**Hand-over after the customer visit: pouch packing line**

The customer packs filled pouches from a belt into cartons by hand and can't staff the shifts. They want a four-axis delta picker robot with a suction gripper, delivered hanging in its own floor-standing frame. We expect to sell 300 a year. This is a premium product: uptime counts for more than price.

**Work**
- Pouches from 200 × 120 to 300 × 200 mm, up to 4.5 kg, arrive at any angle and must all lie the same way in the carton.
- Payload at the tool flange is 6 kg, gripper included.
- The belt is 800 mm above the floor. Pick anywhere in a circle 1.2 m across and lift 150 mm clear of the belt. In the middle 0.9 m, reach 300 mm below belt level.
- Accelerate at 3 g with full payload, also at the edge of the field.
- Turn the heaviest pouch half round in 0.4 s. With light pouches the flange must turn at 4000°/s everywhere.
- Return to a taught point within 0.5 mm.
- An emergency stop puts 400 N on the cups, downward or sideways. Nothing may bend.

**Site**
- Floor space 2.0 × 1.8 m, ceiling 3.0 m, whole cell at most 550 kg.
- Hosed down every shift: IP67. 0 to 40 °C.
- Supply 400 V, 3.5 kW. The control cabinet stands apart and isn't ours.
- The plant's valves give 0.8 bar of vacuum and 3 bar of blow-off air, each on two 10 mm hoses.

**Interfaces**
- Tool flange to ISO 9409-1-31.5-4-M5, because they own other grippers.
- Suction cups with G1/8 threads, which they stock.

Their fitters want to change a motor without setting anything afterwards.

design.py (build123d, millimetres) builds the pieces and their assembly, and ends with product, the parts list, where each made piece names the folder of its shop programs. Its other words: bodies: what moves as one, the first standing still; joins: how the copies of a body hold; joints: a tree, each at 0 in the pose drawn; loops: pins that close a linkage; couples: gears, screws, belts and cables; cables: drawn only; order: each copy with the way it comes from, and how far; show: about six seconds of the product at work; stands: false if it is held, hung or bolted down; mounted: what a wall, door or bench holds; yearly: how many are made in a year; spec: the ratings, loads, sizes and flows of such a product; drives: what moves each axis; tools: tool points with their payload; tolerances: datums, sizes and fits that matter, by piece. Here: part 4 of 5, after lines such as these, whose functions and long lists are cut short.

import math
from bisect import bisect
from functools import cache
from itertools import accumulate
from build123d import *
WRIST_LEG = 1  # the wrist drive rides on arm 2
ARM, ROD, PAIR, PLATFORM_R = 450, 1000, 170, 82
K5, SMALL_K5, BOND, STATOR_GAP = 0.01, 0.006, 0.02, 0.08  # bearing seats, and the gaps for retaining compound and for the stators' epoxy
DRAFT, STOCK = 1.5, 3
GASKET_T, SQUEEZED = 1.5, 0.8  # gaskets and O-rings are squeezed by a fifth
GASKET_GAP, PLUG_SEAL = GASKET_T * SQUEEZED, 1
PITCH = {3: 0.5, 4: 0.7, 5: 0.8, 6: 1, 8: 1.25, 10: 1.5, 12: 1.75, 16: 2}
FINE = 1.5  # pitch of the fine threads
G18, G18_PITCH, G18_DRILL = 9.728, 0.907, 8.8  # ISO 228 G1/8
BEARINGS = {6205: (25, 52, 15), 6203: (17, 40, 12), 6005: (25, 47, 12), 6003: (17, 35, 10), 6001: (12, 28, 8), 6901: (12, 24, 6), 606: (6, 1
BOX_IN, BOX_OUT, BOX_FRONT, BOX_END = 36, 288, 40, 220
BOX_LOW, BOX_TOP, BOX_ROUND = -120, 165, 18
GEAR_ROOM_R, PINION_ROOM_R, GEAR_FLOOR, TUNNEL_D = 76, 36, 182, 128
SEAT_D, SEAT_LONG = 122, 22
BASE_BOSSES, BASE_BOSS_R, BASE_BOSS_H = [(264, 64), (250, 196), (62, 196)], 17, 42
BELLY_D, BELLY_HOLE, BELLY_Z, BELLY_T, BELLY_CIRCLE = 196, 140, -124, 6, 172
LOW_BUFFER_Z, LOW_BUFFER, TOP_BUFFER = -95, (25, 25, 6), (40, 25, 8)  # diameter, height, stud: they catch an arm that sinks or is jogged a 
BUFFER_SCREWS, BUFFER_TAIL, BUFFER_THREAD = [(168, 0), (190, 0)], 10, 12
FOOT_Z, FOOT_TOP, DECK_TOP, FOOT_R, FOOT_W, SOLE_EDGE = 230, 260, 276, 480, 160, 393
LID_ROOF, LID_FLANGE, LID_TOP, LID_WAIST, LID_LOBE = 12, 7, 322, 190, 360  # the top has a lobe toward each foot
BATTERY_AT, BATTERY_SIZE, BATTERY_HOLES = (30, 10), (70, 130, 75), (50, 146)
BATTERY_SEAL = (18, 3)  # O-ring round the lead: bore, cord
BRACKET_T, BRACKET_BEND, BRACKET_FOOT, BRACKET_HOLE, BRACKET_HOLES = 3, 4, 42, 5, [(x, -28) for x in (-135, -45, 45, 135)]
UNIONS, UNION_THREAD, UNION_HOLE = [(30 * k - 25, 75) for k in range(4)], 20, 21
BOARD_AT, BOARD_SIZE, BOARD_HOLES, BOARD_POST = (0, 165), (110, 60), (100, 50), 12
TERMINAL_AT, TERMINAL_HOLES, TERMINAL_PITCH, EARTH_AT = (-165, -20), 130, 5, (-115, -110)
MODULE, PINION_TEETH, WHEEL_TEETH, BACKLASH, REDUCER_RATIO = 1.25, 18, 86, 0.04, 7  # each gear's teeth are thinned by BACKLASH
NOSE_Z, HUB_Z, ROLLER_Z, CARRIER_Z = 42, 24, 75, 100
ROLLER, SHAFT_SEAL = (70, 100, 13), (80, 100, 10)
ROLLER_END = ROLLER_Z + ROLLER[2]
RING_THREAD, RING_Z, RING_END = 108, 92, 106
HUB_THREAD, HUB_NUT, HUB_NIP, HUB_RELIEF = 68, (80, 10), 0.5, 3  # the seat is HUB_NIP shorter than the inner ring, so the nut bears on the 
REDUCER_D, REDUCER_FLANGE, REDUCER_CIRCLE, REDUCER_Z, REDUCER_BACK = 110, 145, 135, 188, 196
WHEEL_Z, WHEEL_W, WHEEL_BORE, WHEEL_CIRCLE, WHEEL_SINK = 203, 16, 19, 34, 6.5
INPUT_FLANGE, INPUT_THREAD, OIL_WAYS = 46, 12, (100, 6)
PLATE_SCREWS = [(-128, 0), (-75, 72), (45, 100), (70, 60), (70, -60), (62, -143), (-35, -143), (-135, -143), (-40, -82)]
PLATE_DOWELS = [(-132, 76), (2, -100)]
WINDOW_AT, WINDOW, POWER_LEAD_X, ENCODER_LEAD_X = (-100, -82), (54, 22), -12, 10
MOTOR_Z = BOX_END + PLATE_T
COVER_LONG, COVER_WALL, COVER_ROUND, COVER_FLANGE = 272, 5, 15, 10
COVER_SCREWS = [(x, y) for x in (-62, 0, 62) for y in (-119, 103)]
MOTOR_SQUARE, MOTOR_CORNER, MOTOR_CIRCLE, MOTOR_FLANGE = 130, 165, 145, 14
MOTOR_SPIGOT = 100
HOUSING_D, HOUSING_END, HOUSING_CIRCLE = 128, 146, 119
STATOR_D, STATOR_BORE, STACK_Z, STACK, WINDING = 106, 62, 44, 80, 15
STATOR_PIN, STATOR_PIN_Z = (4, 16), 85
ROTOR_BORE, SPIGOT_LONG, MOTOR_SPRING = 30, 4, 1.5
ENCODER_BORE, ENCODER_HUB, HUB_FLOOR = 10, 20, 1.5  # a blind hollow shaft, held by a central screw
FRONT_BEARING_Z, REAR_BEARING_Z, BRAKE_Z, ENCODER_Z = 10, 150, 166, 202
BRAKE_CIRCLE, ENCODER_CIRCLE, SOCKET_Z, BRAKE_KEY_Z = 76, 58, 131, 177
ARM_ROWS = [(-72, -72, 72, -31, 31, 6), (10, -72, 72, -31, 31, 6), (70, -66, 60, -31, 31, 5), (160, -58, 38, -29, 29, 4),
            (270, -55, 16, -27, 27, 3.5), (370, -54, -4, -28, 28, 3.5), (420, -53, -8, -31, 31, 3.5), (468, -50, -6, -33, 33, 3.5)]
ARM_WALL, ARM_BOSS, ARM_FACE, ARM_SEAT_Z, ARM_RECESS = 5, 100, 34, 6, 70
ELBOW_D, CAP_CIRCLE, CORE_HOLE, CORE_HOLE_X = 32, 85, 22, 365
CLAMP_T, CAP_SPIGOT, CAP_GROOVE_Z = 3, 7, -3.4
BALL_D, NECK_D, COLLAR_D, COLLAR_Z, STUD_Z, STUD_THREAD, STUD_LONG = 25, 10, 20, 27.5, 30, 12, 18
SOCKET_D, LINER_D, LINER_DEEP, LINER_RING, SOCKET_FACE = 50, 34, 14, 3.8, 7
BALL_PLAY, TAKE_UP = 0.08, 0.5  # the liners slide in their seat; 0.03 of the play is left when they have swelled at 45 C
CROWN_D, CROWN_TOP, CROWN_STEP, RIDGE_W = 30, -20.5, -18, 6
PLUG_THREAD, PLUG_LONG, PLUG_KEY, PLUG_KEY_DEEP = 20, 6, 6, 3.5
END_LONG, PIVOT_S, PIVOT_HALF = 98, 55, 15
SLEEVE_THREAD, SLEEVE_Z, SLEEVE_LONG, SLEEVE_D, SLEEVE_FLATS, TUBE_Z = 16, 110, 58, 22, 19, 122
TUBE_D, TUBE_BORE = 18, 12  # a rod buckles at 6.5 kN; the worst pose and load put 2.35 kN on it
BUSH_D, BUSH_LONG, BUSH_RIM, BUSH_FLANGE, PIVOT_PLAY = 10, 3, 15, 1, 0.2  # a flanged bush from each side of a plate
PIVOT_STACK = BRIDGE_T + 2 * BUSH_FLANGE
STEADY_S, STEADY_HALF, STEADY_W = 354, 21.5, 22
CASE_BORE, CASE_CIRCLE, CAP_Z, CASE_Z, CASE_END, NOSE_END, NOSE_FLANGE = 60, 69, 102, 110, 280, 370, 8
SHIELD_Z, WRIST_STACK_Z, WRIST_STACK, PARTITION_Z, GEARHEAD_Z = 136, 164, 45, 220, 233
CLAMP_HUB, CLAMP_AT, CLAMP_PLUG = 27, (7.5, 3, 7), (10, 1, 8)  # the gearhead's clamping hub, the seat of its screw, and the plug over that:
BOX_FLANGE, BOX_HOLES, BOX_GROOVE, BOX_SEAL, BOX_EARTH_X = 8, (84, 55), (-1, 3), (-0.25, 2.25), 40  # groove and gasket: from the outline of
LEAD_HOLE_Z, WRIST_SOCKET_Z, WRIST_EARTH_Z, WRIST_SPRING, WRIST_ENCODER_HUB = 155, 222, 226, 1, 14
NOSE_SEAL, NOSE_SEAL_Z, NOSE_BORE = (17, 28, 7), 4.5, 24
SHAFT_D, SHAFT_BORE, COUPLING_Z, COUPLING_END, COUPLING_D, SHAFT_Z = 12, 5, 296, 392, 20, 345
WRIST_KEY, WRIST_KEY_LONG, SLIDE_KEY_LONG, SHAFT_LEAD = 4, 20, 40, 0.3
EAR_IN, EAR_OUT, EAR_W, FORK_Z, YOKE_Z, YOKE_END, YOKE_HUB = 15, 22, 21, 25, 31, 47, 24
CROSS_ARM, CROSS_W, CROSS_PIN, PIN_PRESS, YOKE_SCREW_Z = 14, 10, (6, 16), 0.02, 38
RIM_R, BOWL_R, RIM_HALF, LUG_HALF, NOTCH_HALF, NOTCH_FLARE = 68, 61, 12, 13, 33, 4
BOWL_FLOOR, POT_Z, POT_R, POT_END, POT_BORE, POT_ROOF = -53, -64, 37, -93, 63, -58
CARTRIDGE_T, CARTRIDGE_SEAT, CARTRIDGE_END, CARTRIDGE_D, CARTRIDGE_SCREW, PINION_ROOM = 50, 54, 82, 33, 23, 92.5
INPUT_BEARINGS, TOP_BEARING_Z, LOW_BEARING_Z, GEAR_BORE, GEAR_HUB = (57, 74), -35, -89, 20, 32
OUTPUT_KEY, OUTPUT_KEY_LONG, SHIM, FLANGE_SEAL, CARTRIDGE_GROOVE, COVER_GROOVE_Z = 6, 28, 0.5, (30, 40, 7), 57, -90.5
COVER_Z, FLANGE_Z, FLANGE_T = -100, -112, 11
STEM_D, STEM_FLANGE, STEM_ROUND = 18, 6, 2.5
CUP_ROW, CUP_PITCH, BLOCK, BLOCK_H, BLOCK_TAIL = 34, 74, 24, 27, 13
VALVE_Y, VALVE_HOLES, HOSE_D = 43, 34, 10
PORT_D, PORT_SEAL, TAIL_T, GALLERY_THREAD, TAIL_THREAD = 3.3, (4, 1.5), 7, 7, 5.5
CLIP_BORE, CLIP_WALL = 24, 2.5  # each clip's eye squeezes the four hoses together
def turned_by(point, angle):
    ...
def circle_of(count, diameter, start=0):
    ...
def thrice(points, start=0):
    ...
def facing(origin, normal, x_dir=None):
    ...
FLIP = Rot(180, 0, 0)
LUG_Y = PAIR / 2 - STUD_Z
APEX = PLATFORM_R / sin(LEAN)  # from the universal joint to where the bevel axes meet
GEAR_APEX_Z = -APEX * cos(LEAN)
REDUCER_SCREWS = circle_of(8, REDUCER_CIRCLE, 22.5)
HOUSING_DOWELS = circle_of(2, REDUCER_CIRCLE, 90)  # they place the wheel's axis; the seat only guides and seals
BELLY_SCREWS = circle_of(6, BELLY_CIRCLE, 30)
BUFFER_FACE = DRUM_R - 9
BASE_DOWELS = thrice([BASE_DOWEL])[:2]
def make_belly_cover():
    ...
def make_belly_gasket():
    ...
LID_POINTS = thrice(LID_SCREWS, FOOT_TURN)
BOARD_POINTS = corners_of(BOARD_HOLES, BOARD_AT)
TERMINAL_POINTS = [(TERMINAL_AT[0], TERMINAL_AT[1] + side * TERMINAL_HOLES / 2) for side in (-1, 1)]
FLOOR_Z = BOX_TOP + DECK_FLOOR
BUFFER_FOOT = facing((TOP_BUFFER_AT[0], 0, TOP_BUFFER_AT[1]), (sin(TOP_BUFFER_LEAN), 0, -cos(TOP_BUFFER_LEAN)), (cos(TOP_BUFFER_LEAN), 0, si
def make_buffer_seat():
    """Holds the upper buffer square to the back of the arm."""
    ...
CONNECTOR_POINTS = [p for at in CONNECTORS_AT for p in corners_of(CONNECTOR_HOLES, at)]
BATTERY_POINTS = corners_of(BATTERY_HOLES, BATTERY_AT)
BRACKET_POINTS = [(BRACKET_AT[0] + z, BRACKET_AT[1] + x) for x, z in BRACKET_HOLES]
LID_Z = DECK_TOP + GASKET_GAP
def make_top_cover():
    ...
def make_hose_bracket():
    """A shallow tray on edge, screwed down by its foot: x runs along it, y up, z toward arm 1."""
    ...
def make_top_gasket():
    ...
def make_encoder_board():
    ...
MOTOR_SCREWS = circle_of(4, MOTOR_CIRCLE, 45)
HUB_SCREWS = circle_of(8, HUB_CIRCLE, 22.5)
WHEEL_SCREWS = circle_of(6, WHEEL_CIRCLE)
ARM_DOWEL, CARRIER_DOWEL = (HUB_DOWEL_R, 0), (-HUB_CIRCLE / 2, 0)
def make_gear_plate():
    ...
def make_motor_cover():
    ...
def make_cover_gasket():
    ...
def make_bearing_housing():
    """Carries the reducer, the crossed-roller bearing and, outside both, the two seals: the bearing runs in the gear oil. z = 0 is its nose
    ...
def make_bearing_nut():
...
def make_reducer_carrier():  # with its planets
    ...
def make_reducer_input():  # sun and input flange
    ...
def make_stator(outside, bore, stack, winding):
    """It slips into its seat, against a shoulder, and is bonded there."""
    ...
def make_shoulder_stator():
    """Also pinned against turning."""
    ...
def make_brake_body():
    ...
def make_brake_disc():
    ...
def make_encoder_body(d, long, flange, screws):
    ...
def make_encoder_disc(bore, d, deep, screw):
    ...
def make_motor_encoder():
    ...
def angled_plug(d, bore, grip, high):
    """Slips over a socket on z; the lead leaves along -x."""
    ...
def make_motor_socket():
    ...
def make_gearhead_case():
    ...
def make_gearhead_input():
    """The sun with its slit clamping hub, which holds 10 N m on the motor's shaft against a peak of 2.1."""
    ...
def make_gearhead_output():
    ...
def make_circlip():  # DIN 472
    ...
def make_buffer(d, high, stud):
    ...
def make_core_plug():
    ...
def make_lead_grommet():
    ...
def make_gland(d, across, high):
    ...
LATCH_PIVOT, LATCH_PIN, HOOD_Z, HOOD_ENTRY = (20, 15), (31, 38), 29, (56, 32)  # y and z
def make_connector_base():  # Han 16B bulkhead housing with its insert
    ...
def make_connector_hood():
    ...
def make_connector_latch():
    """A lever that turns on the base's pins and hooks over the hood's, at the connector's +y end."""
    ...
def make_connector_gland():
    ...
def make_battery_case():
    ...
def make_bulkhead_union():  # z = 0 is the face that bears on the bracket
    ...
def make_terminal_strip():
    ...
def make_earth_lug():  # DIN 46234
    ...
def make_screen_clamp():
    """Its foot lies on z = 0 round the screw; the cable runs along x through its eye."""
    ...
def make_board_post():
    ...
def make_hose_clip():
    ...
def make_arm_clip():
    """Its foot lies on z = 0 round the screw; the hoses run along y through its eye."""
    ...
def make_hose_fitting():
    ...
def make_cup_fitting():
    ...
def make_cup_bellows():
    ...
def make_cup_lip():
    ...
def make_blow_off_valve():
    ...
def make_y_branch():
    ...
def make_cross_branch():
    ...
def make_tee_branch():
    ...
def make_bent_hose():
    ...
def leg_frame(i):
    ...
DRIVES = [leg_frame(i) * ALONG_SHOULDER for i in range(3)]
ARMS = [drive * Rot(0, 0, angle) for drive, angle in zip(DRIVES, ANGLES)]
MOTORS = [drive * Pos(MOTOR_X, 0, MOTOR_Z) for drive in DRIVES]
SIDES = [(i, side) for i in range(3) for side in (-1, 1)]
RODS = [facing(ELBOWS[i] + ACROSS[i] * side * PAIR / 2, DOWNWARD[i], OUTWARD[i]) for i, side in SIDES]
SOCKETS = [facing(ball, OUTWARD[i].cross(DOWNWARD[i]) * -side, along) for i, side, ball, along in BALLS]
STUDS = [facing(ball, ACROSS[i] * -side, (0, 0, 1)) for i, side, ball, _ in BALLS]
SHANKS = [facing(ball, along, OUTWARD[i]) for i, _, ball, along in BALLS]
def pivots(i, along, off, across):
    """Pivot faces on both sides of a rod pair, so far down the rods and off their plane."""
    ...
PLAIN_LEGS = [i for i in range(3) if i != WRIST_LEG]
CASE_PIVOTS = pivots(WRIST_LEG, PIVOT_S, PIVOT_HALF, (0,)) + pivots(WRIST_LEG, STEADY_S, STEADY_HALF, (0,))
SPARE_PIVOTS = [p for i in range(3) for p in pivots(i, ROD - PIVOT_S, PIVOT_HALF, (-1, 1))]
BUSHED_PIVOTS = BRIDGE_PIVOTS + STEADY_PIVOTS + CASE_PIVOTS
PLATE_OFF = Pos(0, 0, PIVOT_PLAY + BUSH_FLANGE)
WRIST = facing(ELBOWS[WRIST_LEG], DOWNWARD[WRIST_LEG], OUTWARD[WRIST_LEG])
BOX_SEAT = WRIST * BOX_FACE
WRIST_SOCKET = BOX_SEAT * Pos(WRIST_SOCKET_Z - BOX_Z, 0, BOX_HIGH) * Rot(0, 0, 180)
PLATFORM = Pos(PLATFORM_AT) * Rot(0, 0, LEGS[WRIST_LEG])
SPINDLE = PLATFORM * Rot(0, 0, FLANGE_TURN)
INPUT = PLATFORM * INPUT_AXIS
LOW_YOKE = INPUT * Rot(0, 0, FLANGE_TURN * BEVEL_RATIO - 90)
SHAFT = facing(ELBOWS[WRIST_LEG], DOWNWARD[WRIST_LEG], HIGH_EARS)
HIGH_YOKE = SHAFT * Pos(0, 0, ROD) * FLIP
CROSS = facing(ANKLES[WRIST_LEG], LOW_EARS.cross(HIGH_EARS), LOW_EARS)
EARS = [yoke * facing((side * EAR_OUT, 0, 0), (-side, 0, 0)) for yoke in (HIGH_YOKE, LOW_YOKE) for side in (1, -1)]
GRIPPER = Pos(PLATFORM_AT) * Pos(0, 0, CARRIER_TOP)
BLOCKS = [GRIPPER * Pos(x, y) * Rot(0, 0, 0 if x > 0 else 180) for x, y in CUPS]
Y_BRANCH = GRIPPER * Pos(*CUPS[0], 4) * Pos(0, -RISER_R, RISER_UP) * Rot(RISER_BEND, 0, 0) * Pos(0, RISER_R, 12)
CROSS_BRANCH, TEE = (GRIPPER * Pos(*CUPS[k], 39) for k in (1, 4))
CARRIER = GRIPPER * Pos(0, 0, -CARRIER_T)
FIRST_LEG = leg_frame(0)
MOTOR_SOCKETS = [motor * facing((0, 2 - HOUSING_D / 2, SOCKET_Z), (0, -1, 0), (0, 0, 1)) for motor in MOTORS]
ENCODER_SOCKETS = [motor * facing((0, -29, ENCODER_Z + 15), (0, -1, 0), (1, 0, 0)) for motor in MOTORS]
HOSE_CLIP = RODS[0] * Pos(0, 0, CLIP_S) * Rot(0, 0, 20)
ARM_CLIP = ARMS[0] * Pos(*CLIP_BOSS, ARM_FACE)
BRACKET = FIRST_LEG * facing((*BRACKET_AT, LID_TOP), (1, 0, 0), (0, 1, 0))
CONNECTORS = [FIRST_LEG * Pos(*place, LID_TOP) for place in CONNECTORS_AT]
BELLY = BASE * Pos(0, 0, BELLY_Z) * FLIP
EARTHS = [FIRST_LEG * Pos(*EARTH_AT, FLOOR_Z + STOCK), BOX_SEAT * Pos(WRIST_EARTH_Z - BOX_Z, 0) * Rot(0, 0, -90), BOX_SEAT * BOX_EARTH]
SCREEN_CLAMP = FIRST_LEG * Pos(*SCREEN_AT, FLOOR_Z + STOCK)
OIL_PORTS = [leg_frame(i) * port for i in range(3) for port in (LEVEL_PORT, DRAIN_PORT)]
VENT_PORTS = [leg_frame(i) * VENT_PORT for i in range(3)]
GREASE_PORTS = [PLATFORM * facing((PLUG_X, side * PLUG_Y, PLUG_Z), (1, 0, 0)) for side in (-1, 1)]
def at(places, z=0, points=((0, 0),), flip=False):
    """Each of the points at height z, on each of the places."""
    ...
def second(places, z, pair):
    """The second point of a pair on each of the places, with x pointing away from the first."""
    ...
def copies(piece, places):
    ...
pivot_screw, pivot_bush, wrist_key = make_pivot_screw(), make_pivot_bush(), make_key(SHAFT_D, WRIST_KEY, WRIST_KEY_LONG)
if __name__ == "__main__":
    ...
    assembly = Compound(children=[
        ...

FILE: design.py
        *copies(make_cap_screw(10, 35), at(FIRST_LEG, FLOOR_Z, thrice(BASE_BOSSES))),  # Base screw
        *copies(make_dowel(8, 20), at(FIRST_LEG, BOX_TOP - 11, BASE_DOWELS[:1])),  # Base dowel
        *copies(make_diamond_pin(8, 20, 11), second(FIRST_LEG, BOX_TOP - 11, BASE_DOWELS)),  # Base diamond pin
        FIRST_LEG * Pos(0, 0, DECK_TOP) * make_top_gasket(),  # Top gasket-1
        FIRST_LEG * make_top_cover(),  # Top cover-1
        *copies(make_cap_screw(6, 20), at(FIRST_LEG, LID_Z + LID_FLANGE - 1, LID_POINTS)),  # Top screw
        *copies(make_connector_base(), CONNECTORS),  # Connector base
        *copies(make_connector_hood(), at(CONNECTORS, HOOD_Z)),  # Connector hood
        *copies(make_connector_latch(), [place * Rot(0, 0, turn) for place in CONNECTORS for turn in (0, 180)]),  # Connector latch
        *copies(make_connector_gland(), [place * facing((0, HOOD_ENTRY[0], HOOD_Z + HOOD_ENTRY[1]), (0, 1, 0)) for place in CONNECTORS]),  # Connector gland
        FIRST_LEG * Pos(*BATTERY_AT, LID_TOP) * make_battery_case(),  # Battery case-1
        FIRST_LEG * Pos(*BATTERY_AT, LID_TOP - BATTERY_SEAL[1] * SQUEEZED / 2) * make_o_ring(*BATTERY_SEAL),  # Battery O-ring-1
        *copies(make_cap_screw(4, 10), at(FIRST_LEG, LID_TOP + 4, CONNECTOR_POINTS + BATTERY_POINTS)),  # Connector screw
        BRACKET * make_hose_bracket(),  # Hose bracket-1
        *copies(ring(4.3, 9, 0.8), at(FIRST_LEG, LID_TOP + BRACKET_T, BRACKET_POINTS)),  # Bracket washer
        *copies(make_cap_screw(4, 10), at(FIRST_LEG, LID_TOP + BRACKET_T + 0.8, BRACKET_POINTS)),  # Bracket screw
        *copies(make_bulkhead_union(), at(BRACKET, BRACKET_T, UNIONS)),  # Bulkhead union
        *copies(make_nut(UNION_THREAD, 24, 6), at(BRACKET, 0, UNIONS, True)),  # Union nut
        *copies(make_board_post(), at(FIRST_LEG, FLOOR_Z + STOCK, BOARD_POINTS)),  # Board post
        FIRST_LEG * Pos(*BOARD_AT, FLOOR_Z + STOCK + BOARD_POST) * make_encoder_board(),  # Encoder board-1
        *copies(make_cap_screw(3, 6), at(FIRST_LEG, FLOOR_Z + STOCK + BOARD_POST + 1.6, BOARD_POINTS)),  # Board screw
        FIRST_LEG * Pos(*TERMINAL_AT, FLOOR_Z + STOCK) * make_terminal_strip(),  # Terminal strip-1
        *copies(make_cap_screw(4, 12), at(FIRST_LEG, FLOOR_Z + STOCK + 6, TERMINAL_POINTS)),  # Terminal screw
        *copies(ring(4.3, 8, 1), EARTHS),  # Earth lock washer
        *copies(make_earth_lug(), at(EARTHS, 1)),  # Earth lug
        *copies(make_cap_screw(4, 10), at(EARTHS[:2], 2)),  # Earth screw
        EARTHS[2] * Pos(0, 0, 2) * make_cap_screw(4, 8),  # Box earth screw-1
        SCREEN_CLAMP * make_screen_clamp(),  # Screen clamp-1
        SCREEN_CLAMP * Pos(0, 0, 2) * make_cap_screw(4, 10),  # Screen screw-1
        *copies(make_belly_gasket(), at(FIRST_LEG, BELLY_Z, flip=True)),  # Belly gasket
        *copies(make_belly_cover(), at(FIRST_LEG, BELLY_Z - GASKET_GAP, flip=True)),  # Belly cover
        *copies(make_cap_screw(5, 16), at(FIRST_LEG, BELLY_Z - GASKET_GAP - BELLY_T, BELLY_SCREWS, True)),  # Belly screw
        BELLY * Pos(0, 0, GASKET_GAP + BELLY_T) * make_gland(16, 19, 25),  # Belly gland-1
        *copies(ring(10.2, 13.9, PLUG_SEAL), OIL_PORTS),  # Oil plug washer
        *copies(make_hex_bolt(10, 12, 16, 6.4), at(OIL_PORTS, PLUG_SEAL)),  # Oil plug
        *copies(ring(10.2, 13.9, PLUG_SEAL), VENT_PORTS),  # Breather washer
        *copies(make_breather(), at(VENT_PORTS, PLUG_SEAL)),  # Breather
        *copies(make_buffer(*LOW_BUFFER), [leg_frame(i) * facing((BUFFER_FACE, 0, LOW_BUFFER_Z), (1, 0, 0)) for i in range(3)]),  # Lower buffer
        *copies(make_buffer_seat(), [leg_frame(i) for i in range(3)]),  # Buffer seat
        *copies(make_cap_screw(6, 20), at(FIRST_LEG, BOX_TOP - BUFFER_TAIL, thrice(BUFFER_SCREWS), True)),  # Buffer screw
        *copies(make_buffer(*TOP_BUFFER), [leg_frame(i) * BUFFER_FOOT for i in range(3)]),  # Upper buffer
        *copies(make_bearing_housing(), at(DRIVES, NOSE_Z)),  # Bearing housing
        *copies(make_dowel(4, 12), at(DRIVES, GEAR_FLOOR - 7, HOUSING_DOWELS[:1])),  # Housing dowel
        *copies(make_diamond_pin(4, 12, 7), second(DRIVES, GEAR_FLOOR - 7, HOUSING_DOWELS)),  # Housing diamond pin
        *copies(make_o_ring(SEAT_D - 5, 3), at(DRIVES, GEAR_FLOOR - 10)),  # Housing O-ring
        *copies(make_lip_seal(*SHAFT_SEAL), at(DRIVES, NOSE_Z + 1)),  # Outer seal
        *copies(make_roller_outer(), at(DRIVES, ROLLER_Z)),  # Output bearing outer
        *copies(make_roller_inner(), at(ARMS, ROLLER_Z)),  # Output bearing inner
        *copies(make_bearing_nut(), at(DRIVES, ROLLER_END)),  # Bearing nut
        *copies(make_hub_nut(), at(ARMS, ROLLER_END)),  # Hub nut
        *copies(make_lip_seal(*SHAFT_SEAL), at(DRIVES, NOSE_Z + 1 + SHAFT_SEAL[2])),  # Inner seal
        *copies(make_reducer_case(), DRIVES),  # Reducer case
        *copies(make_reducer_carrier(), ARMS),  # Reducer carrier
        *copies(make_reducer_input(), DRIVES),  # Reducer input
        *copies(make_cap_screw(5, 25), at(DRIVES, REDUCER_BACK, REDUCER_SCREWS)),  # Reducer screw
        *copies(make_output_hub(), at(ARMS, HUB_Z)),  # Output hub
        *copies(make_cap_screw(10, 30), at(ARMS, CARRIER_Z - 14, flip=True)),  # Hub screw
        *copies(make_dowel(6, 20), at(ARMS, CARRIER_Z - 11, [CARRIER_DOWEL])),  # Hub dowel
        *copies(make_dowel(6, 20), at(ARMS, HUB_Z - 9, [ARM_DOWEL])),  # Arm dowel
        *copies(make_input_wheel(), at(DRIVES, WHEEL_Z)),  # Input wheel
        *copies(make_cap_screw(6, 20), at(DRIVES, WHEEL_Z + WHEEL_W - WHEEL_SINK, WHEEL_SCREWS)),  # Wheel screw
        *copies(make_dowel(6, 30), at(DRIVES, BOX_END - 11, PLATE_DOWELS[:1])),  # Plate dowel
        *copies(make_diamond_pin(6, 30, 11), second(DRIVES, BOX_END - 11, PLATE_DOWELS)),  # Plate diamond pin
        *copies(make_gear_plate(), at(DRIVES, BOX_END)),  # Gear plate
        *copies(make_cap_screw(6, 25), at(DRIVES, MOTOR_Z - 7, PLATE_SCREWS)),  # Plate screw
        *copies(make_lead_grommet(), at(DRIVES, BOX_END + 3, [WINDOW_AT])),  # Lead grommet
        *copies(make_o_ring(MOTOR_SPIGOT - 5, 2), at(MOTORS, -SPIGOT_LONG - SQUEEZED)),  # Motor O-ring
        *copies(make_front_shield(), MOTORS),  # Front shield
        *copies(make_lip_seal(25, 40, 7), at(MOTORS, 3, flip=True)),  # Motor seal
        *copies(make_motor_housing(), at(MOTORS, MOTOR_FLANGE)),  # Motor housing
        *copies(make_cap_screw(4, 20), at(MOTORS, 5, HOUSING_SCREWS, True)),  # Front shield screw
        *copies(make_shoulder_stator(), at(MOTORS, STACK_Z)),  # Stator
        *copies(make_spring_pin(*STATOR_PIN), [motor * STATOR_PIN_AT * FLIP for motor in MOTORS]),  # Stator pin
        *copies(make_motor_shaft(), [motor * Rot(0, 0, 180 / PINION_TEETH) for motor in MOTORS]),  # Motor shaft
        *copies(ring(ROTOR_BORE, STATOR_BORE - 1.4, STACK), at(MOTORS, STACK_Z)),  # Rotor
        *copies(make_inner_ring(6205), at(MOTORS, FRONT_BEARING_Z)),  # Front bearing inner
        *copies(make_outer_ring(6205), at(MOTORS, FRONT_BEARING_Z)),  # Front bearing outer
        *copies(make_inner_ring(6203), at(MOTORS, REAR_BEARING_Z)),  # Rear bearing inner
        *copies(make_outer_ring(6203), at(MOTORS, REAR_BEARING_Z)),  # Rear bearing outer
        *copies(ring(33, 39.5, MOTOR_SPRING), at(MOTORS, REAR_BEARING_Z + BEARINGS[6203][2])),  # Motor wave washer
        *copies(make_rear_shield(), at(MOTORS, HOUSING_END)),  # Rear shield
        *copies(make_cap_screw(4, 30), at(MOTORS, BRAKE_Z, HOUSING_SCREWS)),  # Rear shield screw
        *copies(make_key(15, 5, 16), [motor * Rot(0, 0, 180 / PINION_TEETH) * Pos(0, 0, BRAKE_KEY_Z) for motor in MOTORS]),  # Brake key
        *copies(make_brake_body(), at(MOTORS, BRAKE_Z)),  # Brake
        *copies(make_brake_disc(), [motor * Rot(0, 0, 180 / PINION_TEETH) * Pos(0, 0, BRAKE_Z) for motor in MOTORS]),  # Brake disc
        *copies(make_cap_screw(4, 45), at(MOTORS, ENCODER_Z, BRAKE_SCREWS)),  # Brake screw
        *copies(make_motor_encoder(), at(MOTORS, ENCODER_Z)),  # Encoder
        *copies(make_encoder_disc(ENCODER_BORE, 40, ENCODER_HUB, 4), at(MOTORS, ENCODER_Z)),  # Encoder disc
        *copies(make_cap_screw(4, 8), at(MOTORS, ENCODER_Z + ENCODER_HUB + HUB_FLOOR)),  # Central screw
        *copies(make_cap_screw(3, 8), at(MOTORS, ENCODER_Z + 3, ENCODER_SCREWS)),  # Encoder screw
        *copies(make_motor_socket(), MOTOR_SOCKETS),  # Motor socket
        *copies(angled_plug(22, 17, 8, 26), at(MOTOR_SOCKETS, 4)),  # Motor plug
        *copies(angled_plug(16, 12, 7, 22), ENCODER_SOCKETS),  # Encoder plug
        *copies(make_cap_screw(8, 25), at(MOTORS, MOTOR_FLANGE, MOTOR_SCREWS)),  # Motor screw
        *copies(make_cover_gasket(), MOTORS),  # Cover gasket
        *copies(make_motor_cover(), at(MOTORS, GASKET_GAP)),  # Motor cover
        *copies(make_cap_screw(5, 20), at(MOTORS, GASKET_GAP + COVER_FLANGE, COVER_SCREWS)),  # Cover screw
        *copies(make_upper_arm(), ARMS),  # Upper arm
        *copies(make_core_plug(), [arm * p for arm in ARMS for p in (facing((ARM_ROWS[0][0], 0, 0), (-1, 0, 0)), facing((CORE_HOLE_X, ARM_ROWS[5][1], 0), (0, -1, 0)))]),  # Core plug
        *copies(make_clamp_ring(), at(ARMS, ARM_SEAT_Z, flip=True)),  # Clamp ring
        *copies(make_cap_screw(8, 110), at(ARMS, ARM_SEAT_Z - CLAMP_T, HUB_SCREWS, True)),  # Arm screw
        *copies(make_hub_cap(), at(ARMS, -ARM_FACE, flip=True)),  # Hub cap
        *copies(make_o_ring(ARM_RECESS - 4, 2), at(ARMS, -ARM_FACE - CAP_GROOVE_Z)),  # Cap O-ring
        *copies(make_cap_screw(4, 12), at(ARMS, -ARM_FACE - 4, circle_of(3, CAP_CIRCLE), True)),  # Cap screw
        ARM_CLIP * make_arm_clip(),  # Arm clip-1
        ARM_CLIP * Pos(0, 0, CLIP_WALL) * make_cap_screw(5, 10),  # Clip screw-1
        *copies(make_ball_stud(), STUDS),  # Ball stud
        *copies(make_rod_end(), SOCKETS),  # Rod end
        *copies(make_liner_cup(), SOCKETS),  # Liner cup
        *copies(make_liner_ring(), SOCKETS),  # Liner ring
        *copies(make_circlip(), at(SOCKETS, LINER_RING)),  # Circlip
        *copies(make_socket_plug(), at(SOCKETS, -LINER_DEEP - PLUG_LONG, flip=True)),  # Socket plug
        *copies(make_joint_cover(), SOCKETS),  # Joint cover
        *copies(make_nut(SLEEVE_THREAD, 24, 8), at(SHANKS, END_LONG)),  # Rod nut
        *copies(make_rod_sleeve(), at(SHANKS, SLEEVE_Z)),  # Rod sleeve
        *copies(ring(TUBE_BORE, TUBE_D, ROD - 2 * TUBE_Z), at(RODS, TUBE_Z)),  # Rod tube
        HOSE_CLIP * make_hose_clip(),  # Hose clip-1
        *copies(make_rod_collar(), [rod * facing((0, 0, STEADY_S), (1, 0, 0), (0, 0, 1)) for rod in RODS[2 * WRIST_LEG:2 * WRIST_LEG + 2]]),  # Rod collar
        *copies(make_bridge_plate(), [p * PLATE_OFF for i in PLAIN_LEGS for p in pivots(i, PIVOT_S, PIVOT_HALF, (0,))]),  # Bridge plate
        *copies(make_wrist_bridge(), [p * PLATE_OFF for p in CASE_PIVOTS[:2]]),  # Wrist bridge
        *copies(make_steady_bridge(), [p * PLATE_OFF for p in CASE_PIVOTS[2:]]),  # Steady bridge
        *copies(pivot_bush, at(BUSHED_PIVOTS, PIVOT_PLAY) + at(BUSHED_PIVOTS, PIVOT_PLAY + PIVOT_STACK, flip=True)),  # Pivot bush
        *copies(pivot_screw, BUSHED_PIVOTS),  # Pivot screw
        *copies(make_spare_pivot(), SPARE_PIVOTS),  # Spare pivot screw
        WRIST * Pos(0, 0, PIVOT_S) * make_wrist_cap(),  # Wrist cap-1
        WRIST * Pos(0, 0, CASE_Z) * make_wrist_case(),  # Wrist case-1
        WRIST * Pos(0, 0, CASE_END) * make_wrist_nose(),  # Wrist nose-1
        *copies(make_cap_screw(3, 16), at(WRIST, CAP_Z, CASE_SCREWS, True) + at(WRIST, CASE_END + NOSE_FLANGE, CASE_SCREWS)),  # Case screw
        *copies(make_cap_screw(4, 16), at(WRIST, CASE_END + NOSE_FLANGE, GEARHEAD_SCREWS)),  # Gearhead screw
        WRIST * Pos(0, 0, WRIST_STACK_Z) * make_stator(CASE_BORE - STATOR_GAP, 32, WRIST_STACK, 9),  # Wrist stator-1
        WRIST * Pos(0, 0, WRIST_STACK_Z) * ring(14, 31, WRIST_STACK),  # Wrist rotor-1
        WRIST * Pos(0, 0, SHIELD_Z + SHIELD_T) * make_wrist_motor_shaft(),  # Wrist motor shaft-1
        *copies(make_inner_ring(608), at(WRIST, PARTITION_Z) + at(WRIST, SHIELD_Z + SHIELD_T, flip=True)),  # Wrist bearing inner
        *copies(make_outer_ring(608), at(WRIST, PARTITION_Z) + at(WRIST, SHIELD_Z + SHIELD_T, flip=True)),  # Wrist bearing outer
        WRIST * Pos(0, 0, PARTITION_Z + BEARINGS[608][2]) * ring(16, 21.7, WRIST_SPRING),  # Wrist wave washer-1
        WRIST * Pos(0, 0, SHIELD_Z) * make_wrist_shield(),  # Wrist shield-1
        WRIST * Pos(0, 0, SHIELD_Z) * FLIP * make_encoder_body(29, 19, 42, SHIELD_SCREWS),  # Wrist encoder-1
        WRIST * Pos(0, 0, SHIELD_Z) * FLIP * make_encoder_disc(6, 22, WRIST_ENCODER_HUB, 3),  # Wrist encoder disc-1
        WRIST * Pos(0, 0, SHIELD_Z - WRIST_ENCODER_HUB - HUB_FLOOR) * FLIP * make_cap_screw(3, 6),  # Wrist central screw-1
        *copies(make_cap_screw(3, 8), at(WRIST, SHIELD_Z - 3, SHIELD_SCREWS, True)),  # Wrist encoder screw
        WRIST * Pos(0, 0, GEARHEAD_Z) * make_gearhead_case(),  # Gearhead case-1
        WRIST * Pos(0, 0, GEARHEAD_Z) * make_gearhead_input(),  # Gearhead input-1
        WRIST * Pos(0, 0, GEARHEAD_Z) * CLAMP_SEAT * make_cap_screw(4, 12),  # Clamp screw-1
        WRIST * CLAMP_PORT * Pos(0, 0, 1.5) * make_screw_plug(),  # Clamp plug-1
        SHAFT * Pos(0, 0, GEARHEAD_Z) * make_gearhead_output(),  # Gearhead output-1
        WRIST * Pos(0, 0, CASE_END + NOSE_SEAL_Z) * make_lip_seal(*NOSE_SEAL),  # Nose seal-1
        BOX_SEAT * make_box_gasket(),  # Box gasket-1
        BOX_SEAT * make_terminal_box(),  # Terminal box-1
        *copies(make_cap_screw(4, 16), at(BOX_SEAT, BOX_FLANGE, BOX_POINTS)),  # Box screw
        WRIST_SOCKET * make_motor_socket(),  # Wrist socket-1
        WRIST_SOCKET * Pos(0, 0, 4) * angled_plug(22, 17, 8, 26),  # Wrist plug-1
        SHAFT * Pos(0, 0, COUPLING_Z) * make_shaft_coupling(),  # Shaft coupling-1
        SHAFT * Pos(0, 0, SHAFT_Z) * make_drive_shaft(),  # Drive shaft-1
        *copies(wrist_key, [SHAFT * Pos(0, 0, z) for z in (GEARHEAD_KEY_Z, ROD - YOKE_KEY_Z)] + at(LOW_YOKE, YOKE_KEY_Z)),  # Shaft key
        SHAFT * Pos(0, 0, SLIDE_KEY_Z) * make_key(SHAFT_D, WRIST_KEY, SLIDE_KEY_LONG),  # Slide key-1
        *copies(make_yoke(), [HIGH_YOKE, LOW_YOKE]),  # Yoke
        *copies(make_set_screw(4, 6), [yoke * facing((x * YOKE_HUB / 2, y * YOKE_HUB / 2, YOKE_SCREW_Z), (x, y, 0)) for yoke in (HIGH_YOKE, LOW_YOKE) for x, y in ((0, 1), (-1, 0))]),  # Yoke screw
        CROSS * make_cross(),  # Cross-1
        *copies(make_dowel(*CROSS_PIN), EARS),  # Cross pin
        *copies(make_inner_ring(606), EARS),  # Cross bearing inner
        *copies(make_outer_ring(606), EARS),  # Cross bearing outer
        PLATFORM * make_platform(),  # Platform-1
        *copies(ring(6.2, 9.9, PLUG_SEAL), GREASE_PORTS),  # Grease plug washer
        *copies(make_hex_bolt(6, 8, 10, 4), at(GREASE_PORTS, PLUG_SEAL)),  # Grease plug
        INPUT * Pos(0, 0, CARTRIDGE_T) * make_pinion_cartridge(),  # Pinion cartridge-1
        INPUT * Pos(0, 0, CARTRIDGE_GROOVE) * make_o_ring(CARTRIDGE_D - 3, 1.5),  # Pinion O-ring-1
        *copies(make_cap_screw(4, 12), at(INPUT, CARTRIDGE_T, [(0, -CARTRIDGE_SCREW), (0, CARTRIDGE_SCREW)], True)),  # Cartridge screw
        LOW_YOKE * Pos(0, 0, APEX) * FLIP * make_bevel_pinion(),  # Bevel pinion-1
        INPUT * Pos(0, 0, INPUT_BEARINGS[0]) * make_inner_ring(6901),  # Pinion bearing inner-1
        INPUT * Pos(0, 0, INPUT_BEARINGS[0]) * make_outer_ring(6901),  # Pinion bearing outer-1
        INPUT * Pos(0, 0, INPUT_BEARINGS[1]) * make_inner_ring(6001),  # Mesh bearing inner-1
        INPUT * Pos(0, 0, INPUT_BEARINGS[1]) * make_outer_ring(6001),  # Mesh bearing outer-1

        INPUT * Pos(0, 0, INPUT_BEARINGS[0] + BEARINGS[6901][2]) * make_bearing_spacer(),  # Bearing spacer-1
        INPUT * Pos(0, 0, YOKE_END) * make_seal_sleeve(),  # Seal sleeve-1
        INPUT * Pos(0, 0, CARTRIDGE_T + 1) * make_lip_seal(15, 24, 5),  # Pinion seal-1
        SPINDLE * Pos(0, 0, LOW_BEARING_Z + BEARINGS[6005][2]) * make_gear_spacer(),  # Gear spacer-1
        SPINDLE * Pos(0, 0, GEAR_APEX_Z) * make_bevel_gear(),  # Bevel gear-1
        SPINDLE * Pos(0, 0, GEAR_KEY_Z) * make_key(GEAR_BORE, OUTPUT_KEY, OUTPUT_KEY_LONG),  # Output key-1
        PLATFORM * Pos(0, 0, TOP_BEARING_Z) * make_inner_ring(6003),  # Top bearing inner-1
        PLATFORM * Pos(0, 0, TOP_BEARING_Z) * make_outer_ring(6003),  # Top bearing outer-1
        PLATFORM * Pos(0, 0, SPINDLE_TOP) * ring(25, 34.9, SHIM),  # Shim ring-1
        PLATFORM * Pos(0, 0, LOW_BEARING_Z) * make_inner_ring(6005),  # Lower bearing inner-1
        PLATFORM * Pos(0, 0, LOW_BEARING_Z) * make_outer_ring(6005),  # Lower bearing outer-1
        PLATFORM * make_gearbox_cover(),  # Gearbox cover-1
        PLATFORM * Pos(0, 0, COVER_GROOVE_Z) * make_o_ring(POT_BORE - 3, 1.5),  # Gearbox O-ring-1
        PLATFORM * Pos(0, 0, COVER_Z) * make_lip_seal(*FLANGE_SEAL),  # Flange seal-1
        *copies(make_hex_bolt(4, 16, 7, 2.8), at(PLATFORM, COVER_Z, POT_POINTS, True)),  # Gearbox bolt
        SPINDLE * Pos(0, 0, FLANGE_Z) * make_tool_flange(),  # Tool flange-1
        SPINDLE * Pos(0, 0, SPINDLE_TOP) * make_flange_washer(),  # Flange washer-1
        SPINDLE * Pos(0, 0, SPINDLE_TOP + 3) * make_cap_screw(6, 20),  # Flange screw-1
        SPINDLE * Pos(*TOOL_DOWEL, FLANGE_Z - 5) * make_spring_pin(5, 10),  # Tool dowel-1
        SPINDLE * Pos(0, 0, FLANGE_Z) * make_gripper_stem(),  # Gripper stem-1
        *copies(make_cap_screw(5, 12), at(SPINDLE, FLANGE_Z - STEM_FLANGE, TOOL_SCREWS, True)),  # Tool screw
        CARRIER * FLIP * Rot(0, 0, 30) * make_lock_nut(),  # Stem nut-1
        CARRIER * make_carrier(),  # Carrier-1
        *copies(make_set_screw(5, 5), [CARRIER * mouth for mouth, _ in GALLERIES]),  # Gallery plug
        *copies(make_o_ring(*PORT_SEAL), at([CARRIER * port for port in PORTS], -PORT_SEAL[1] * SQUEEZED / 2)),  # Port O-ring
        *copies(make_cup_block(), [block for k, block in enumerate(BLOCKS) if k not in PORTED]),  # Cup block
        *copies(make_ported_block(), [BLOCKS[k] for k in PORTED]),  # Ported block
        *copies(make_set_screw(4, 4), [BLOCKS[k] * TAIL_GALLERY for k in PORTED]),  # Tail plug
        *copies(make_cap_screw(4, 16), at(CARRIER, -TAIL_T, BLOCK_SCREWS, True)),  # Block screw
        *copies(make_hose_fitting(), BLOCKS),  # Hose fitting
        *copies(make_cup_fitting(), at(BLOCKS, -BLOCK_H)),  # Cup fitting
        *copies(make_cup_bellows(), at(BLOCKS, -BLOCK_H)),  # Cup bellows
        *copies(make_cup_lip(), at(BLOCKS, -BLOCK_H)),  # Cup lip
        *copies(make_blow_off_valve(), at(GRIPPER, 0, [(0, -VALVE_Y), (0, VALVE_Y)])),  # Blow-off valve
        *copies(make_cap_screw(4, 20), at(GRIPPER, 14, VALVE_SCREWS)),  # Valve screw
        GRIPPER * Pos(*CUPS[0], 4) * make_bent_hose(),  # Bent hose-1
        *copies(ring(6.5, HOSE_D, 47), at(GRIPPER, 4, CUPS[1::3])),  # Riser hose
        Y_BRANCH * make_y_branch(),  # Y branch-1
        TEE * make_tee_branch(),  # Tee branch-1
        CROSS_BRANCH * make_cross_branch(),  # Cross branch-1
    ])


# The product

YELLOW, CREAM, BLACK = "#e3c11c paint", "#e6e4d6 paint", "black paint"
S235, CAST, BAR, STAINLESS, GEAR_STEEL = "mild steel S235", "aluminium A356", "aluminium 6061-T6", "stainless steel 303", "case-hardening steel 16MnCr5"
HARD_STAINLESS = "stainless steel 420"  # bar bought quenched and tempered; the A356 castings come from the foundry heat-treated to T6
MADE = {
    "Floor plate": (S235, CREAM), "Post": (S235, CREAM), "Cross beam": (S235, CREAM), "Beam cap": (S235, CREAM), "Side beam": (S235, CREAM), "Side rail": (S235, CREAM),
    "Knee brace": (S235, CREAM), "Top diagonal": (S235, CREAM), "Front mount": (S235, CREAM), "Rear mount": (S235, CREAM), "Left mount": (S235, CREAM),
    "Hanger": (CAST, YELLOW), "Base": (CAST, YELLOW), "Top cover": (CAST, YELLOW), "Belly cover": ("aluminium 5052-H32", YELLOW), "Motor cover": (CAST, YELLOW),
    "Top gasket": ("rubber NBR", "black rubber"), "Belly gasket": ("rubber NBR", "black rubber"), "Cover gasket": ("rubber NBR", "black rubber"), "Encoder board": ("FR4", "green plastic"),
    "Bearing housing": (BAR, "aluminium"), "Bearing nut": ("steel C45", "steel"), "Output hub": (HARD_STAINLESS, "stainless steel"), "Input wheel": (GEAR_STEEL, "steel"), "Hub nut": ("steel C45", "steel"),
    "Gear plate": (BAR, YELLOW), "Front shield": (BAR, "aluminium"), "Motor housing": (CAST, BLACK), "Rear shield": (BAR, "aluminium"), "Motor shaft": (GEAR_STEEL, "steel"),
    "Upper arm": (CAST, YELLOW), "Hub cap": (BAR, YELLOW), "Ball stud": (HARD_STAINLESS, "blackened steel"), "Rod end": (CAST, BLACK),
    "Liner cup": ("acetal (POM)", "black plastic"), "Liner ring": ("acetal (POM)", "black plastic"), "Joint cover": ("rubber NBR", "black rubber"), "Rod sleeve": (BAR, "aluminium"),
    "Rod collar": (BAR, BLACK), "Bridge plate": (BAR, "aluminium"), "Wrist bridge": (BAR, "aluminium"), "Steady bridge": (BAR, BLACK),
    "Wrist cap": (CAST, YELLOW), "Wrist case": (CAST, YELLOW), "Wrist nose": (CAST, YELLOW), "Terminal box": (CAST, YELLOW), "Wrist shield": (BAR, "aluminium"), "Wrist motor shaft": ("steel C45", "steel"),
    "Shaft coupling": ("phosphor bronze", "bronze"), "Drive shaft": ("stainless steel 304", "stainless steel"), "Yoke": ("stainless steel 304", "stainless steel"), "Cross": (STAINLESS, "stainless steel"),
    "Platform": (CAST, YELLOW), "Pinion cartridge": (BAR, "aluminium"), "Bevel pinion": (GEAR_STEEL, "nickel"), "Bevel gear": (GEAR_STEEL, "steel"), "Bearing spacer": (STAINLESS, "stainless steel"),
    "Seal sleeve": (HARD_STAINLESS, "stainless steel"), "Gear spacer": (STAINLESS, "stainless steel"), "Gearbox cover": (BAR, YELLOW), "Tool flange": (HARD_STAINLESS, "stainless steel"),
    "Flange washer": (STAINLESS, "stainless steel"), "Gripper stem": (HARD_STAINLESS, "stainless steel"), "Carrier": (BAR, "aluminium"), "Cup block": (BAR, "aluminium"),
    "Clamp ring": ("structural steel S355", "zinc steel"), "Box gasket": ("rubber NBR", "black rubber"), "Socket plug": (BAR, BLACK), "Buffer seat": (BAR, YELLOW), "Ported block": (BAR, "aluminium"),
    "Hose bracket": ("aluminium 5052-H32", BLACK),
}
STANDARD = {
    "Base screw": "ISO4762 M10x35", "Top screw": "ISO4762 M6x20", "Connector screw": "ISO4762 M4x10", "Bracket screw": "ISO4762 M4x10", "Bracket washer": "ISO7089 M4", "Board screw": "ISO4762 M3x6",
    "Terminal screw": "ISO4762 M4x12", "Earth screw": "ISO4762 M4x10", "Screen screw": "ISO4762 M4x10", "Belly screw": "ISO4762 M5x16", "Belly gland": "GLAND M16", "Oil plug": "ISO4017 M10x12", "Housing O-ring": "ORING 117x3",
    "Reducer screw": "ISO4762 M5x25", "Hub screw": "ISO4762 M10x30", "Hub dowel": "ISO2338 6x20", "Arm dowel": "ISO2338 6x20", "Wheel screw": "ISO4762 M6x20", "Plate dowel": "ISO2338 6x30", "Housing dowel": "ISO2338 4x12",
    "Plate screw": "ISO4762 M6x25", "Front shield screw": "ISO4762 M4x20", "Rear shield screw": "ISO4762 M4x30", "Brake screw": "ISO4762 M4x45", "Encoder screw": "ISO4762 M3x8",
    "Motor screw": "ISO4762 M8x25", "Cover screw": "ISO4762 M5x20", "Arm screw": "ISO4762 M8x110", "Cap screw": "ISO4762 M4x12", "Rod nut": "ISO4035 M16x1.5", "Stem nut": "ISO7040 M12",
    "Case screw": "ISO4762 M3x16", "Gearhead screw": "ISO4762 M4x16", "Wrist encoder screw": "ISO4762 M3x8", "Box screw": "ISO4762 M4x16", "Box earth screw": "ISO4762 M4x8", "Clamp screw": "ISO4762 M4x12", "Yoke screw": "ISO4026 M4x6",
    "Grease plug": "ISO4017 M6x8", "Cartridge screw": "ISO4762 M4x12", "Gearbox bolt": "ISO4017 M4x16", "Flange screw": "ISO4762 M6x20",
    "Tool screw": "ISO4762 M5x12", "Block screw": "ISO4762 M4x16", "Valve screw": "ISO4762 M4x20", "Gallery plug": "ISO4026 M5x5", "Tail plug": "ISO4026 M4x4", "Port O-ring": "ORING 4x1.5",
    "Foot dowel": "ISO2338 10x40", "Base dowel": "ISO2338 8x20", "Battery O-ring": "ORING 18x3", "Buffer screw": "ISO4762 M6x20", "Clip screw": "ISO4762 M5x10",
    "Central screw": "ISO4762 M4x8", "Wrist central screw": "ISO4762 M3x6", "Motor O-ring": "ORING 95x2", "Cap O-ring": "ORING 66x2", "Pinion O-ring": "ORING 30x1.5", "Gearbox O-ring": "ORING 60x1.5",
    **{f"{name} {part}": f"BEARING {number}" for part in ("inner", "outer") for name, number in (
        ("Front bearing", 6205), ("Rear bearing", 6203), ("Wrist bearing", 608), ("Pinion bearing", 6901), ("Mesh bearing", 6001), ("Top bearing", 6003), ("Lower bearing", 6005))},
}
WASHED = ("Top screw", "Connector screw", "Bracket screw", "Bracket washer", "Belly screw", "Oil plug", "Plate screw", "Cover screw", "Cap screw", "Rod nut", "Case screw", "Gearhead screw", "Box screw",
          "Yoke screw", "Grease plug", "Cartridge screw", "Gearbox bolt", "Tool screw", "Stem nut", "Block screw", "Valve screw", "Gallery plug", "Tail plug", "Buffer screw", "Clip screw", "Foot dowel")  # stainless, A2-70


def thread(male, d, start, end, pitch=None):
    return {"male": male, "d": d, "pitch": pitch or PITCH[d], "from": list(start), "to": list(end)}


def threads_in(points, d, z0, z1):
    return [thread(False, d, (x, y, z0), (x, y, z1)) for x, y in points]


def bought(name, material, finish, grams, *threads, **more):
    return {"bought": name, "material": material, "finish": finish, "grams": grams, **({"threads": list(threads)} if threads else {}), **more}


def seal(size, grams):
    return bought(f"radial shaft seal DIN 3760 {size} FKM", "rubber FKM", "#5a3a2a rubber", grams)


REDUCER = "planetary reducer 7:1, size 110, flange input and output, unsealed, with oil ways, backlash under 1 arcmin, 200 N m rated, 400 N m peak"
GEARHEAD = "planetary gearbox 3:1, size 60, clamping hub 8, stainless shaft, 20 N m, 7000 rpm"
ROLLER_BEARING, BRAKE = "crossed-roller bearing RB 7013", "spring-applied brake 24 V 20 W, 8 N m"
ENCODER, WRIST_ENCODER = "absolute encoder 22 bit, 5 V 0.5 W, battery-backed, blind hollow shaft 10", "absolute encoder 20 bit, 5 V 0.5 W, battery-backed, blind hollow shaft 6"
MOTOR = "frameless servo motor 106 x 80, 400 V 1400 W, 4.5 N m rated, 13.5 N m peak, 3000 rpm, with thermistor"
WRIST_MOTOR = "frameless servo motor 60 x 45, 400 V 400 W, 1.3 N m rated at 1.7 A, 3.8 N m peak, 3000 rpm rated, 7000 rpm at most, with thermistor"
CROSS_BEARING = "stainless ball bearing 606-2RS, 6 x 17 x 6, 830 N static rating"
CONNECTOR = "heavy-duty connector size 16B, IP67, keyed, 500 V 16 A: bulkhead socket with its gasket and two latches, and side-entry plug with its gland"
UNITS = {
    "Foot bolt": {"bought": "ISO4762 M16x55", "finish": "blackened steel"},
    "Connector base": bought(CONNECTOR, "aluminium", "#7d8796 paint", 190),
    "Connector hood": bought(CONNECTOR, "aluminium", "#7d8796 paint", 260),
    "Connector latch": bought(CONNECTOR, "PC", "black plastic", 14), "Connector gland": bought(CONNECTOR, "brass", "nickel", 45),
    "Battery case": bought("sealed battery case with 4 C cells, 6 V", "ABS", "black plastic", 480),
    "Bulkhead union": bought("push-in bulkhead union M20 x 1 for 10 mm hose", "PBT", "black plastic", 20, thread(True, UNION_THREAD, (0, 0, 0), (0, 0, -22), 1)),
    "Union nut": bought("bulkhead nut M20 x 1", "brass", "nickel", 9, thread(False, UNION_THREAD, (0, 0, 0), (0, 0, 6), 1)),
    "Terminal strip": bought("24-way screw terminal strip 500 V 24 A with earth", "PA6", "grey plastic", 150),
    "Earth lock washer": bought("serrated lock washer DIN 6798 A 4.3", "steel", "zinc steel", 0.2), "Earth lug": bought("ring terminal DIN 46234 4-2.5", "copper", "tin", 1),
    "Board post": bought("hexagon spacer M3 x 12, male-female", "brass", "brass", 2, thread(True, 3, (0, 0, 0), (0, 0, -6)), thread(False, 3, (0, 0, BOARD_POST), (0, 0, BOARD_POST - 7))),
    **{name: bought(f"polyurethane buffer {d} x {high}, 90 Shore A, with M{stud} stud", "TPU", "black rubber", grams, thread(True, stud, (0, 0, 0), (0, 0, -10)))
       for name, (d, high, stud), grams in (("Lower buffer", LOW_BUFFER, 18), ("Upper buffer", TOP_BUFFER, 55))},
    "Outer seal": seal("80x100x10", 35), "Inner seal": seal("80x100x10", 35), "Motor seal": seal("25x40x7", 8), "Nose seal": seal("17x28x7", 5), "Pinion seal": seal("15x24x5", 3), "Flange seal": seal("30x40x7", 7),
    "Output bearing inner": bought(ROLLER_BEARING, "steel", "steel", 130), "Output bearing outer": bought(ROLLER_BEARING, "steel", "steel", 220),
    "Reducer case": bought(REDUCER, "steel", "#39506b paint", 3100), "Reducer input": bought(REDUCER, "steel", "steel", 300, *threads_in(WHEEL_SCREWS, 6, WHEEL_Z, WHEEL_Z - INPUT_THREAD)),
    "Reducer carrier": bought(REDUCER, "steel", "steel", 2500, *threads_in(HUB_SCREWS, 8, CARRIER_Z, CARRIER_Z + 20), *threads_in([(0, 0)], 10, CARRIER_Z, CARRIER_Z + 20)),
    "Brake key": bought("parallel key DIN 6885 A 5x5x16", "steel", "steel", 3),
    "Shaft key": bought("parallel key DIN 6885 A 4x4x20", "stainless steel", "stainless steel", 2.4), "Slide key": bought("parallel key DIN 6885 A 4x4x40", "stainless steel", "stainless steel", 4.9),
    "Output key": bought("parallel key DIN 6885 A 6x6x28", "steel", "steel", 7.6),
    **dict.fromkeys(("Oil plug washer", "Breather washer"), bought("sealing washer DIN 7603 A 10x14x1", "copper", "copper", 0.6)),
    "Breather": bought("gearbox breather M10 with oil-repellent membrane, IP67", "stainless steel", "stainless steel", 14, thread(True, 10, (0, 0, 0), (0, 0, -11))),
    "Clamp plug": bought("taper screw plug DIN 906 M10 x 1", "stainless steel", "stainless steel", 4, thread(True, CLAMP_PLUG[0], (0, 0, 0), (0, 0, -CLAMP_PLUG[2]), CLAMP_PLUG[1])),
    "Screen clamp": bought("cable screen clamp with strain relief for 6.5 mm, for an M4 screw", "steel", "tin", 9),
    "Cross bearing inner": bought(CROSS_BEARING, "stainless steel", "stainless steel", 1.5), "Cross bearing outer": bought(CROSS_BEARING, "stainless steel", "stainless steel", 4.5),
    "Grease plug washer": bought("sealing washer DIN 7603 A 6x10x1", "copper", "copper", 0.4),
    "Motor wave washer": bought("bearing preload wave washer 33 x 39.5, 3 free, 120 N at 1.5", "spring steel", "blackened steel", 1.2),
    "Wrist wave washer": bought("bearing preload wave washer 16 x 21.7, 1.8 free, 35 N at 1", "spring steel", "blackened steel", 0.3),
    "Shim ring": bought("shim ring DIN 988 25 x 35, picked from 0.3 to 0.7 for no end play", "steel", "steel", 1.8),
    "Lead grommet": bought("split clamping grommet for a 54 x 22 slot, leads of 10 and 6", "rubber NBR", "black rubber", 18),
    "Cross pin": bought("hardened dowel pin ISO 8734 6 m6 x 16, martensitic stainless", "stainless steel", "stainless steel", 3.5),
    **{f"{name} diamond pin": bought(f"diamond locating pin {size}, hardened", "steel", "steel", grams) for name, size, grams in (("Base", "8 g6 x 20", 6), ("Plate", "6 g6 x 30", 5), ("Housing", "4 g6 x 12", 1))},
    "Tool dowel": bought("slotted spring pin ISO 8752 5x10", "stainless steel", "stainless steel", 0.9), "Stator pin": bought("slotted spring pin ISO 8752 4x16", "spring steel", "blackened steel", 1),
    "Stator": bought(MOTOR, "steel", "copper", 3700),
    "Rotor": bought(MOTOR, "steel", "blackened steel", 1300),
    "Brake": bought(BRAKE, "steel", "zinc steel", 1150, *threads_in(ENCODER_SCREWS, 3, ENCODER_Z - BRAKE_Z, ENCODER_Z - BRAKE_Z - 8)), "Brake disc": bought(BRAKE, "steel", "blackened steel", 110),
    "Encoder": bought(ENCODER, "PC", "#c0281e plastic", 110), "Encoder disc": bought(ENCODER, "steel", "steel", 20),
    "Motor socket": bought("M17 motor power socket, 7 poles, 630 V 14 A", "brass", "nickel", 25, thread(True, 16, (0, 0, 0), (0, 0, -7), FINE)),
    "Motor plug": bought("M17 angled motor power plug, keyed, 7 poles, 630 V 14 A", "zinc", "nickel", 50), "Encoder plug": bought("M12 angled encoder plug, keyed, 8 poles", "PA6", "black plastic", 15),
    "Wrist socket": bought("M17 hybrid motor socket, IP67, 4 power and 8 signal poles, 630 V 3.6 A", "brass", "nickel", 25, thread(True, 16, (0, 0, 0), (0, 0, -7), FINE)),
    "Wrist plug": bought("M17 angled hybrid motor plug with cable grip, keyed, IP67, 4 power and 8 signal poles, 630 V 3.6 A", "zinc", "nickel", 50),
    "Core plug": bought("rubber blanking plug 22", "rubber NBR", "black rubber", 3),
    "Circlip": bought("internal circlip DIN 472 34x1.5 (spring clip), stainless spring steel", "spring steel", "stainless steel", 3, flexible=True),
    "Rod tube": bought("roll-wrapped high-modulus carbon-fibre tube 18 x 12, 756 long, 160 GPa lengthwise", "carbon fibre", "#1c1c1e plastic", 171),
    "Pivot bush": bought("flanged polymer bush 8 x 10 x 3, flange 15 x 1", "acetal (POM)", "#3a3a3a plastic", 0.3),
    "Pivot screw": bought("flange-head shoulder screw, shoulder 8 x 7.4, M5", "stainless steel", "stainless steel", 7, thread(True, 5, (0, 0, 0), (0, 0, -9.5))),
    "Spare pivot screw": bought("shoulder screw ISO 7379 6 x 6, M5", "stainless steel", "stainless steel", 5, thread(True, 5, (0, 0, 0), (0, 0, -9.5))),
    "Wrist stator": bought(WRIST_MOTOR, "steel", "copper", 620),
    "Wrist rotor": bought(WRIST_MOTOR, "steel", "blackened steel", 200),
    "Wrist encoder": bought(WRIST_ENCODER, "PC", "#c0281e plastic", 25), "Wrist encoder disc": bought(WRIST_ENCODER, "steel", "steel", 6),
    "Gearhead case": bought(GEARHEAD, "aluminium", "blackened steel", 380, *threads_in(GEARHEAD_SCREWS, 4, CASE_END - GEARHEAD_Z, CASE_END - GEARHEAD_Z - 10)),
    "Gearhead input": bought(GEARHEAD, "steel", "steel", 55, thread(False, 4, (CLAMP_AT[0], -0.5, CLAMP_AT[2]), (CLAMP_AT[0], -11, CLAMP_AT[2]))), "Gearhead output": bought(GEARHEAD, "steel", "steel", 230),
    "Hose fitting": bought("push-in fitting G1/8 for 10 mm hose", "brass", "nickel", 16, thread(True, G18, (0, 0, 0), (0, 0, -7), G18_PITCH)),
    "Cup fitting": bought("modular suction cup fitting G1/8", "PA6", "black plastic", 5, thread(True, G18, (0, 0, 0), (0, 0, 7), G18_PITCH)),
    "Cup bellows": bought("modular suction cup bellows, 3 folds", "TPU", "#9ad82a rubber", 5), "Cup lip": bought("modular suction cup bag lip 33", "silicone", "#2f6fc0 rubber", 3),
    "Blow-off valve": bought("blow-off check valve for 10 mm hose, face-mounted, opens at 0.1 MPa", "PA6", "#b4b4ac plastic", 45),
    "Bent hose": bought("polyurethane hose 10 x 6.5, 81 long", "TPU", "black rubber", 4), "Riser hose": bought("polyurethane hose 10 x 6.5, 47 long", "TPU", "black rubber", 3),
    "Hose clip": bought("double hose clip 18 / 24", "PA6", "black plastic", 6), "Arm clip": bought("P-clip 24 for an M5 screw", "PA6", "black plastic", 5),
    "Y branch": bought("push-in Y branch 10 mm", "PBT", "#c8c8c0 plastic", 18), "Tee branch": bought("push-in tee 10 mm", "PBT", "black plastic", 18), "Cross branch": bought("push-in cross 10 mm", "PBT", "black plastic", 24),
}
PIECES = {**{name: {"folder": name.lower().replace(" ", "_"), "material": material, "finish": finish} for name, (material, finish) in MADE.items()},
          **{name: {"bought": standard, **({"finish": "stainless steel"} if name in WASHED else {})} for name, standard in STANDARD.items()}, **UNITS}
PLANNED = {
    "Bearing housing": [thread(False, RING_THREAD, (0, 0, RING_END + 1 - NOSE_Z), (0, 0, RING_Z - NOSE_Z), FINE)],
    "Bearing nut": [thread(True, RING_THREAD, (0, 0, RING_Z - ROLLER_END), (0, 0, RING_END - ROLLER_END), FINE)],
    "Output hub": [thread(True, HUB_THREAD, (0, 0, ROLLER_END - HUB_NIP + HUB_RELIEF - HUB_Z), (0, 0, CARRIER_Z - HUB_Z), FINE)],
    "Hub nut": [thread(False, HUB_THREAD, (0, 0, 0), (0, 0, HUB_NUT[1]), FINE)],
    "Ball stud": [thread(True, STUD_THREAD, (0, 0, STUD_Z + 3), (0, 0, STUD_Z + STUD_LONG))],
    "Upper arm": [thread(False, STUD_THREAD, (ARM, 0, side * LUG_Y), (ARM, 0, side * (LUG_Y - STUD_LONG - 3))) for side in (-1, 1)],
    "Platform": [thread(False, STUD_THREAD, (*turned_by((PLATFORM_R, side * LUG_Y), a), 0), (*turned_by((PLATFORM_R, side * NOTCH_HALF), a), 0)) for a in (0, 120, 240) for side in (-1, 1)],
    "Rod end": [thread(False, SLEEVE_THREAD, (END_LONG, 0, 0), (END_LONG - 25, 0, 0), FINE), thread(False, PLUG_THREAD, (0, 0, CROWN_TOP), (0, 0, -LINER_DEEP - TAKE_UP), FINE)],
    "Socket plug": [thread(True, PLUG_THREAD, (0, 0, 0), (0, 0, -PLUG_LONG), FINE)],
    "Rod sleeve": [thread(True, SLEEVE_THREAD, (0, 0, -3), (0, 0, END_LONG - 20 - SLEEVE_Z), FINE)],
}
for name, planned in PLANNED.items():
    PIECES[name]["threads"] = planned

PER_LEG = {"Oil plug": 2, "Oil plug washer": 2, "Reducer screw": 8, "Wheel screw": len(WHEEL_SCREWS), "Plate screw": len(PLATE_SCREWS), "Front shield screw": 4, "Rear shield screw": 4, "Brake screw": 3, "Encoder screw": 2,
           "Motor screw": 4, "Cover screw": 6, "Core plug": 2, "Arm screw": 8, "Cap screw": 3}


def no(name, *numbers):
    return [f"{name}-{k}" for k in numbers]


def first(name, count):
    return no(name, *range(1, count + 1))


def one(*names):
    return [f"{name}-1" for name in names]


def of(i, *names):
    """The copies of these pieces on leg i."""
    return [f"{name}-{i * PER_LEG.get(name, 1) + k + 1}" for name in names for k in range(PER_LEG.get(name, 1))]


def ends(r, *names):
    """The copies at both ends of rod r."""
    return [f"{name}-{2 * r + k}" for name in names for k in (1, 2)]


ROD_NAMES = [f"rod {i + 1}{'a' if side < 0 else 'b'}" for i, side in SIDES]
BRIDGES = {0: no("Bridge plate", 1, 2), 1: first("Wrist bridge", 2), 2: no("Bridge plate", 3, 4)}
WRIST_RODS = (2 * WRIST_LEG, 2 * WRIST_LEG + 1)


def rod_pivots(r):
    """Pivot screws of rod r: at its bridge, at the steady bridge, and the spare pair at its lower end."""
    k = 4 * (r // 2) + r % 2 + 1
    return no("Pivot screw", k, k + 2, *((13 + r % 2, 15 + r % 2) if r in WRIST_RODS else ())) + no("Spare pivot screw", k, k + 2)


def bushes(*pivot_numbers):
    """The inner and the outer bush of each of these pivots."""
    return no("Pivot bush", *pivot_numbers, *(k + len(BUSHED_PIVOTS) for k in pivot_numbers))


BLOCK_COPIES = ["Ported block-1", "Cup block-1", "Ported block-2", *no("Cup block", 2, 3, 4)]
GRIPPER_COPIES = (one("Gripper stem", "Stem nut", "Carrier", "Bent hose", "Y branch", "Tee branch", "Cross branch") + first("Tool screw", 4) + first("Block screw", 12) + first("Valve screw", 4)
                  + first("Blow-off valve", 2) + first("Riser hose", 2) + [c for name in ("Hose fitting", "Cup fitting", "Cup bellows", "Cup lip") for c in first(name, 6)]
                  + BLOCK_COPIES + first("Gallery plug", 4) + first("Port O-ring", 4) + first("Tail plug", 2))
BODIES = {"base": one("Base")}
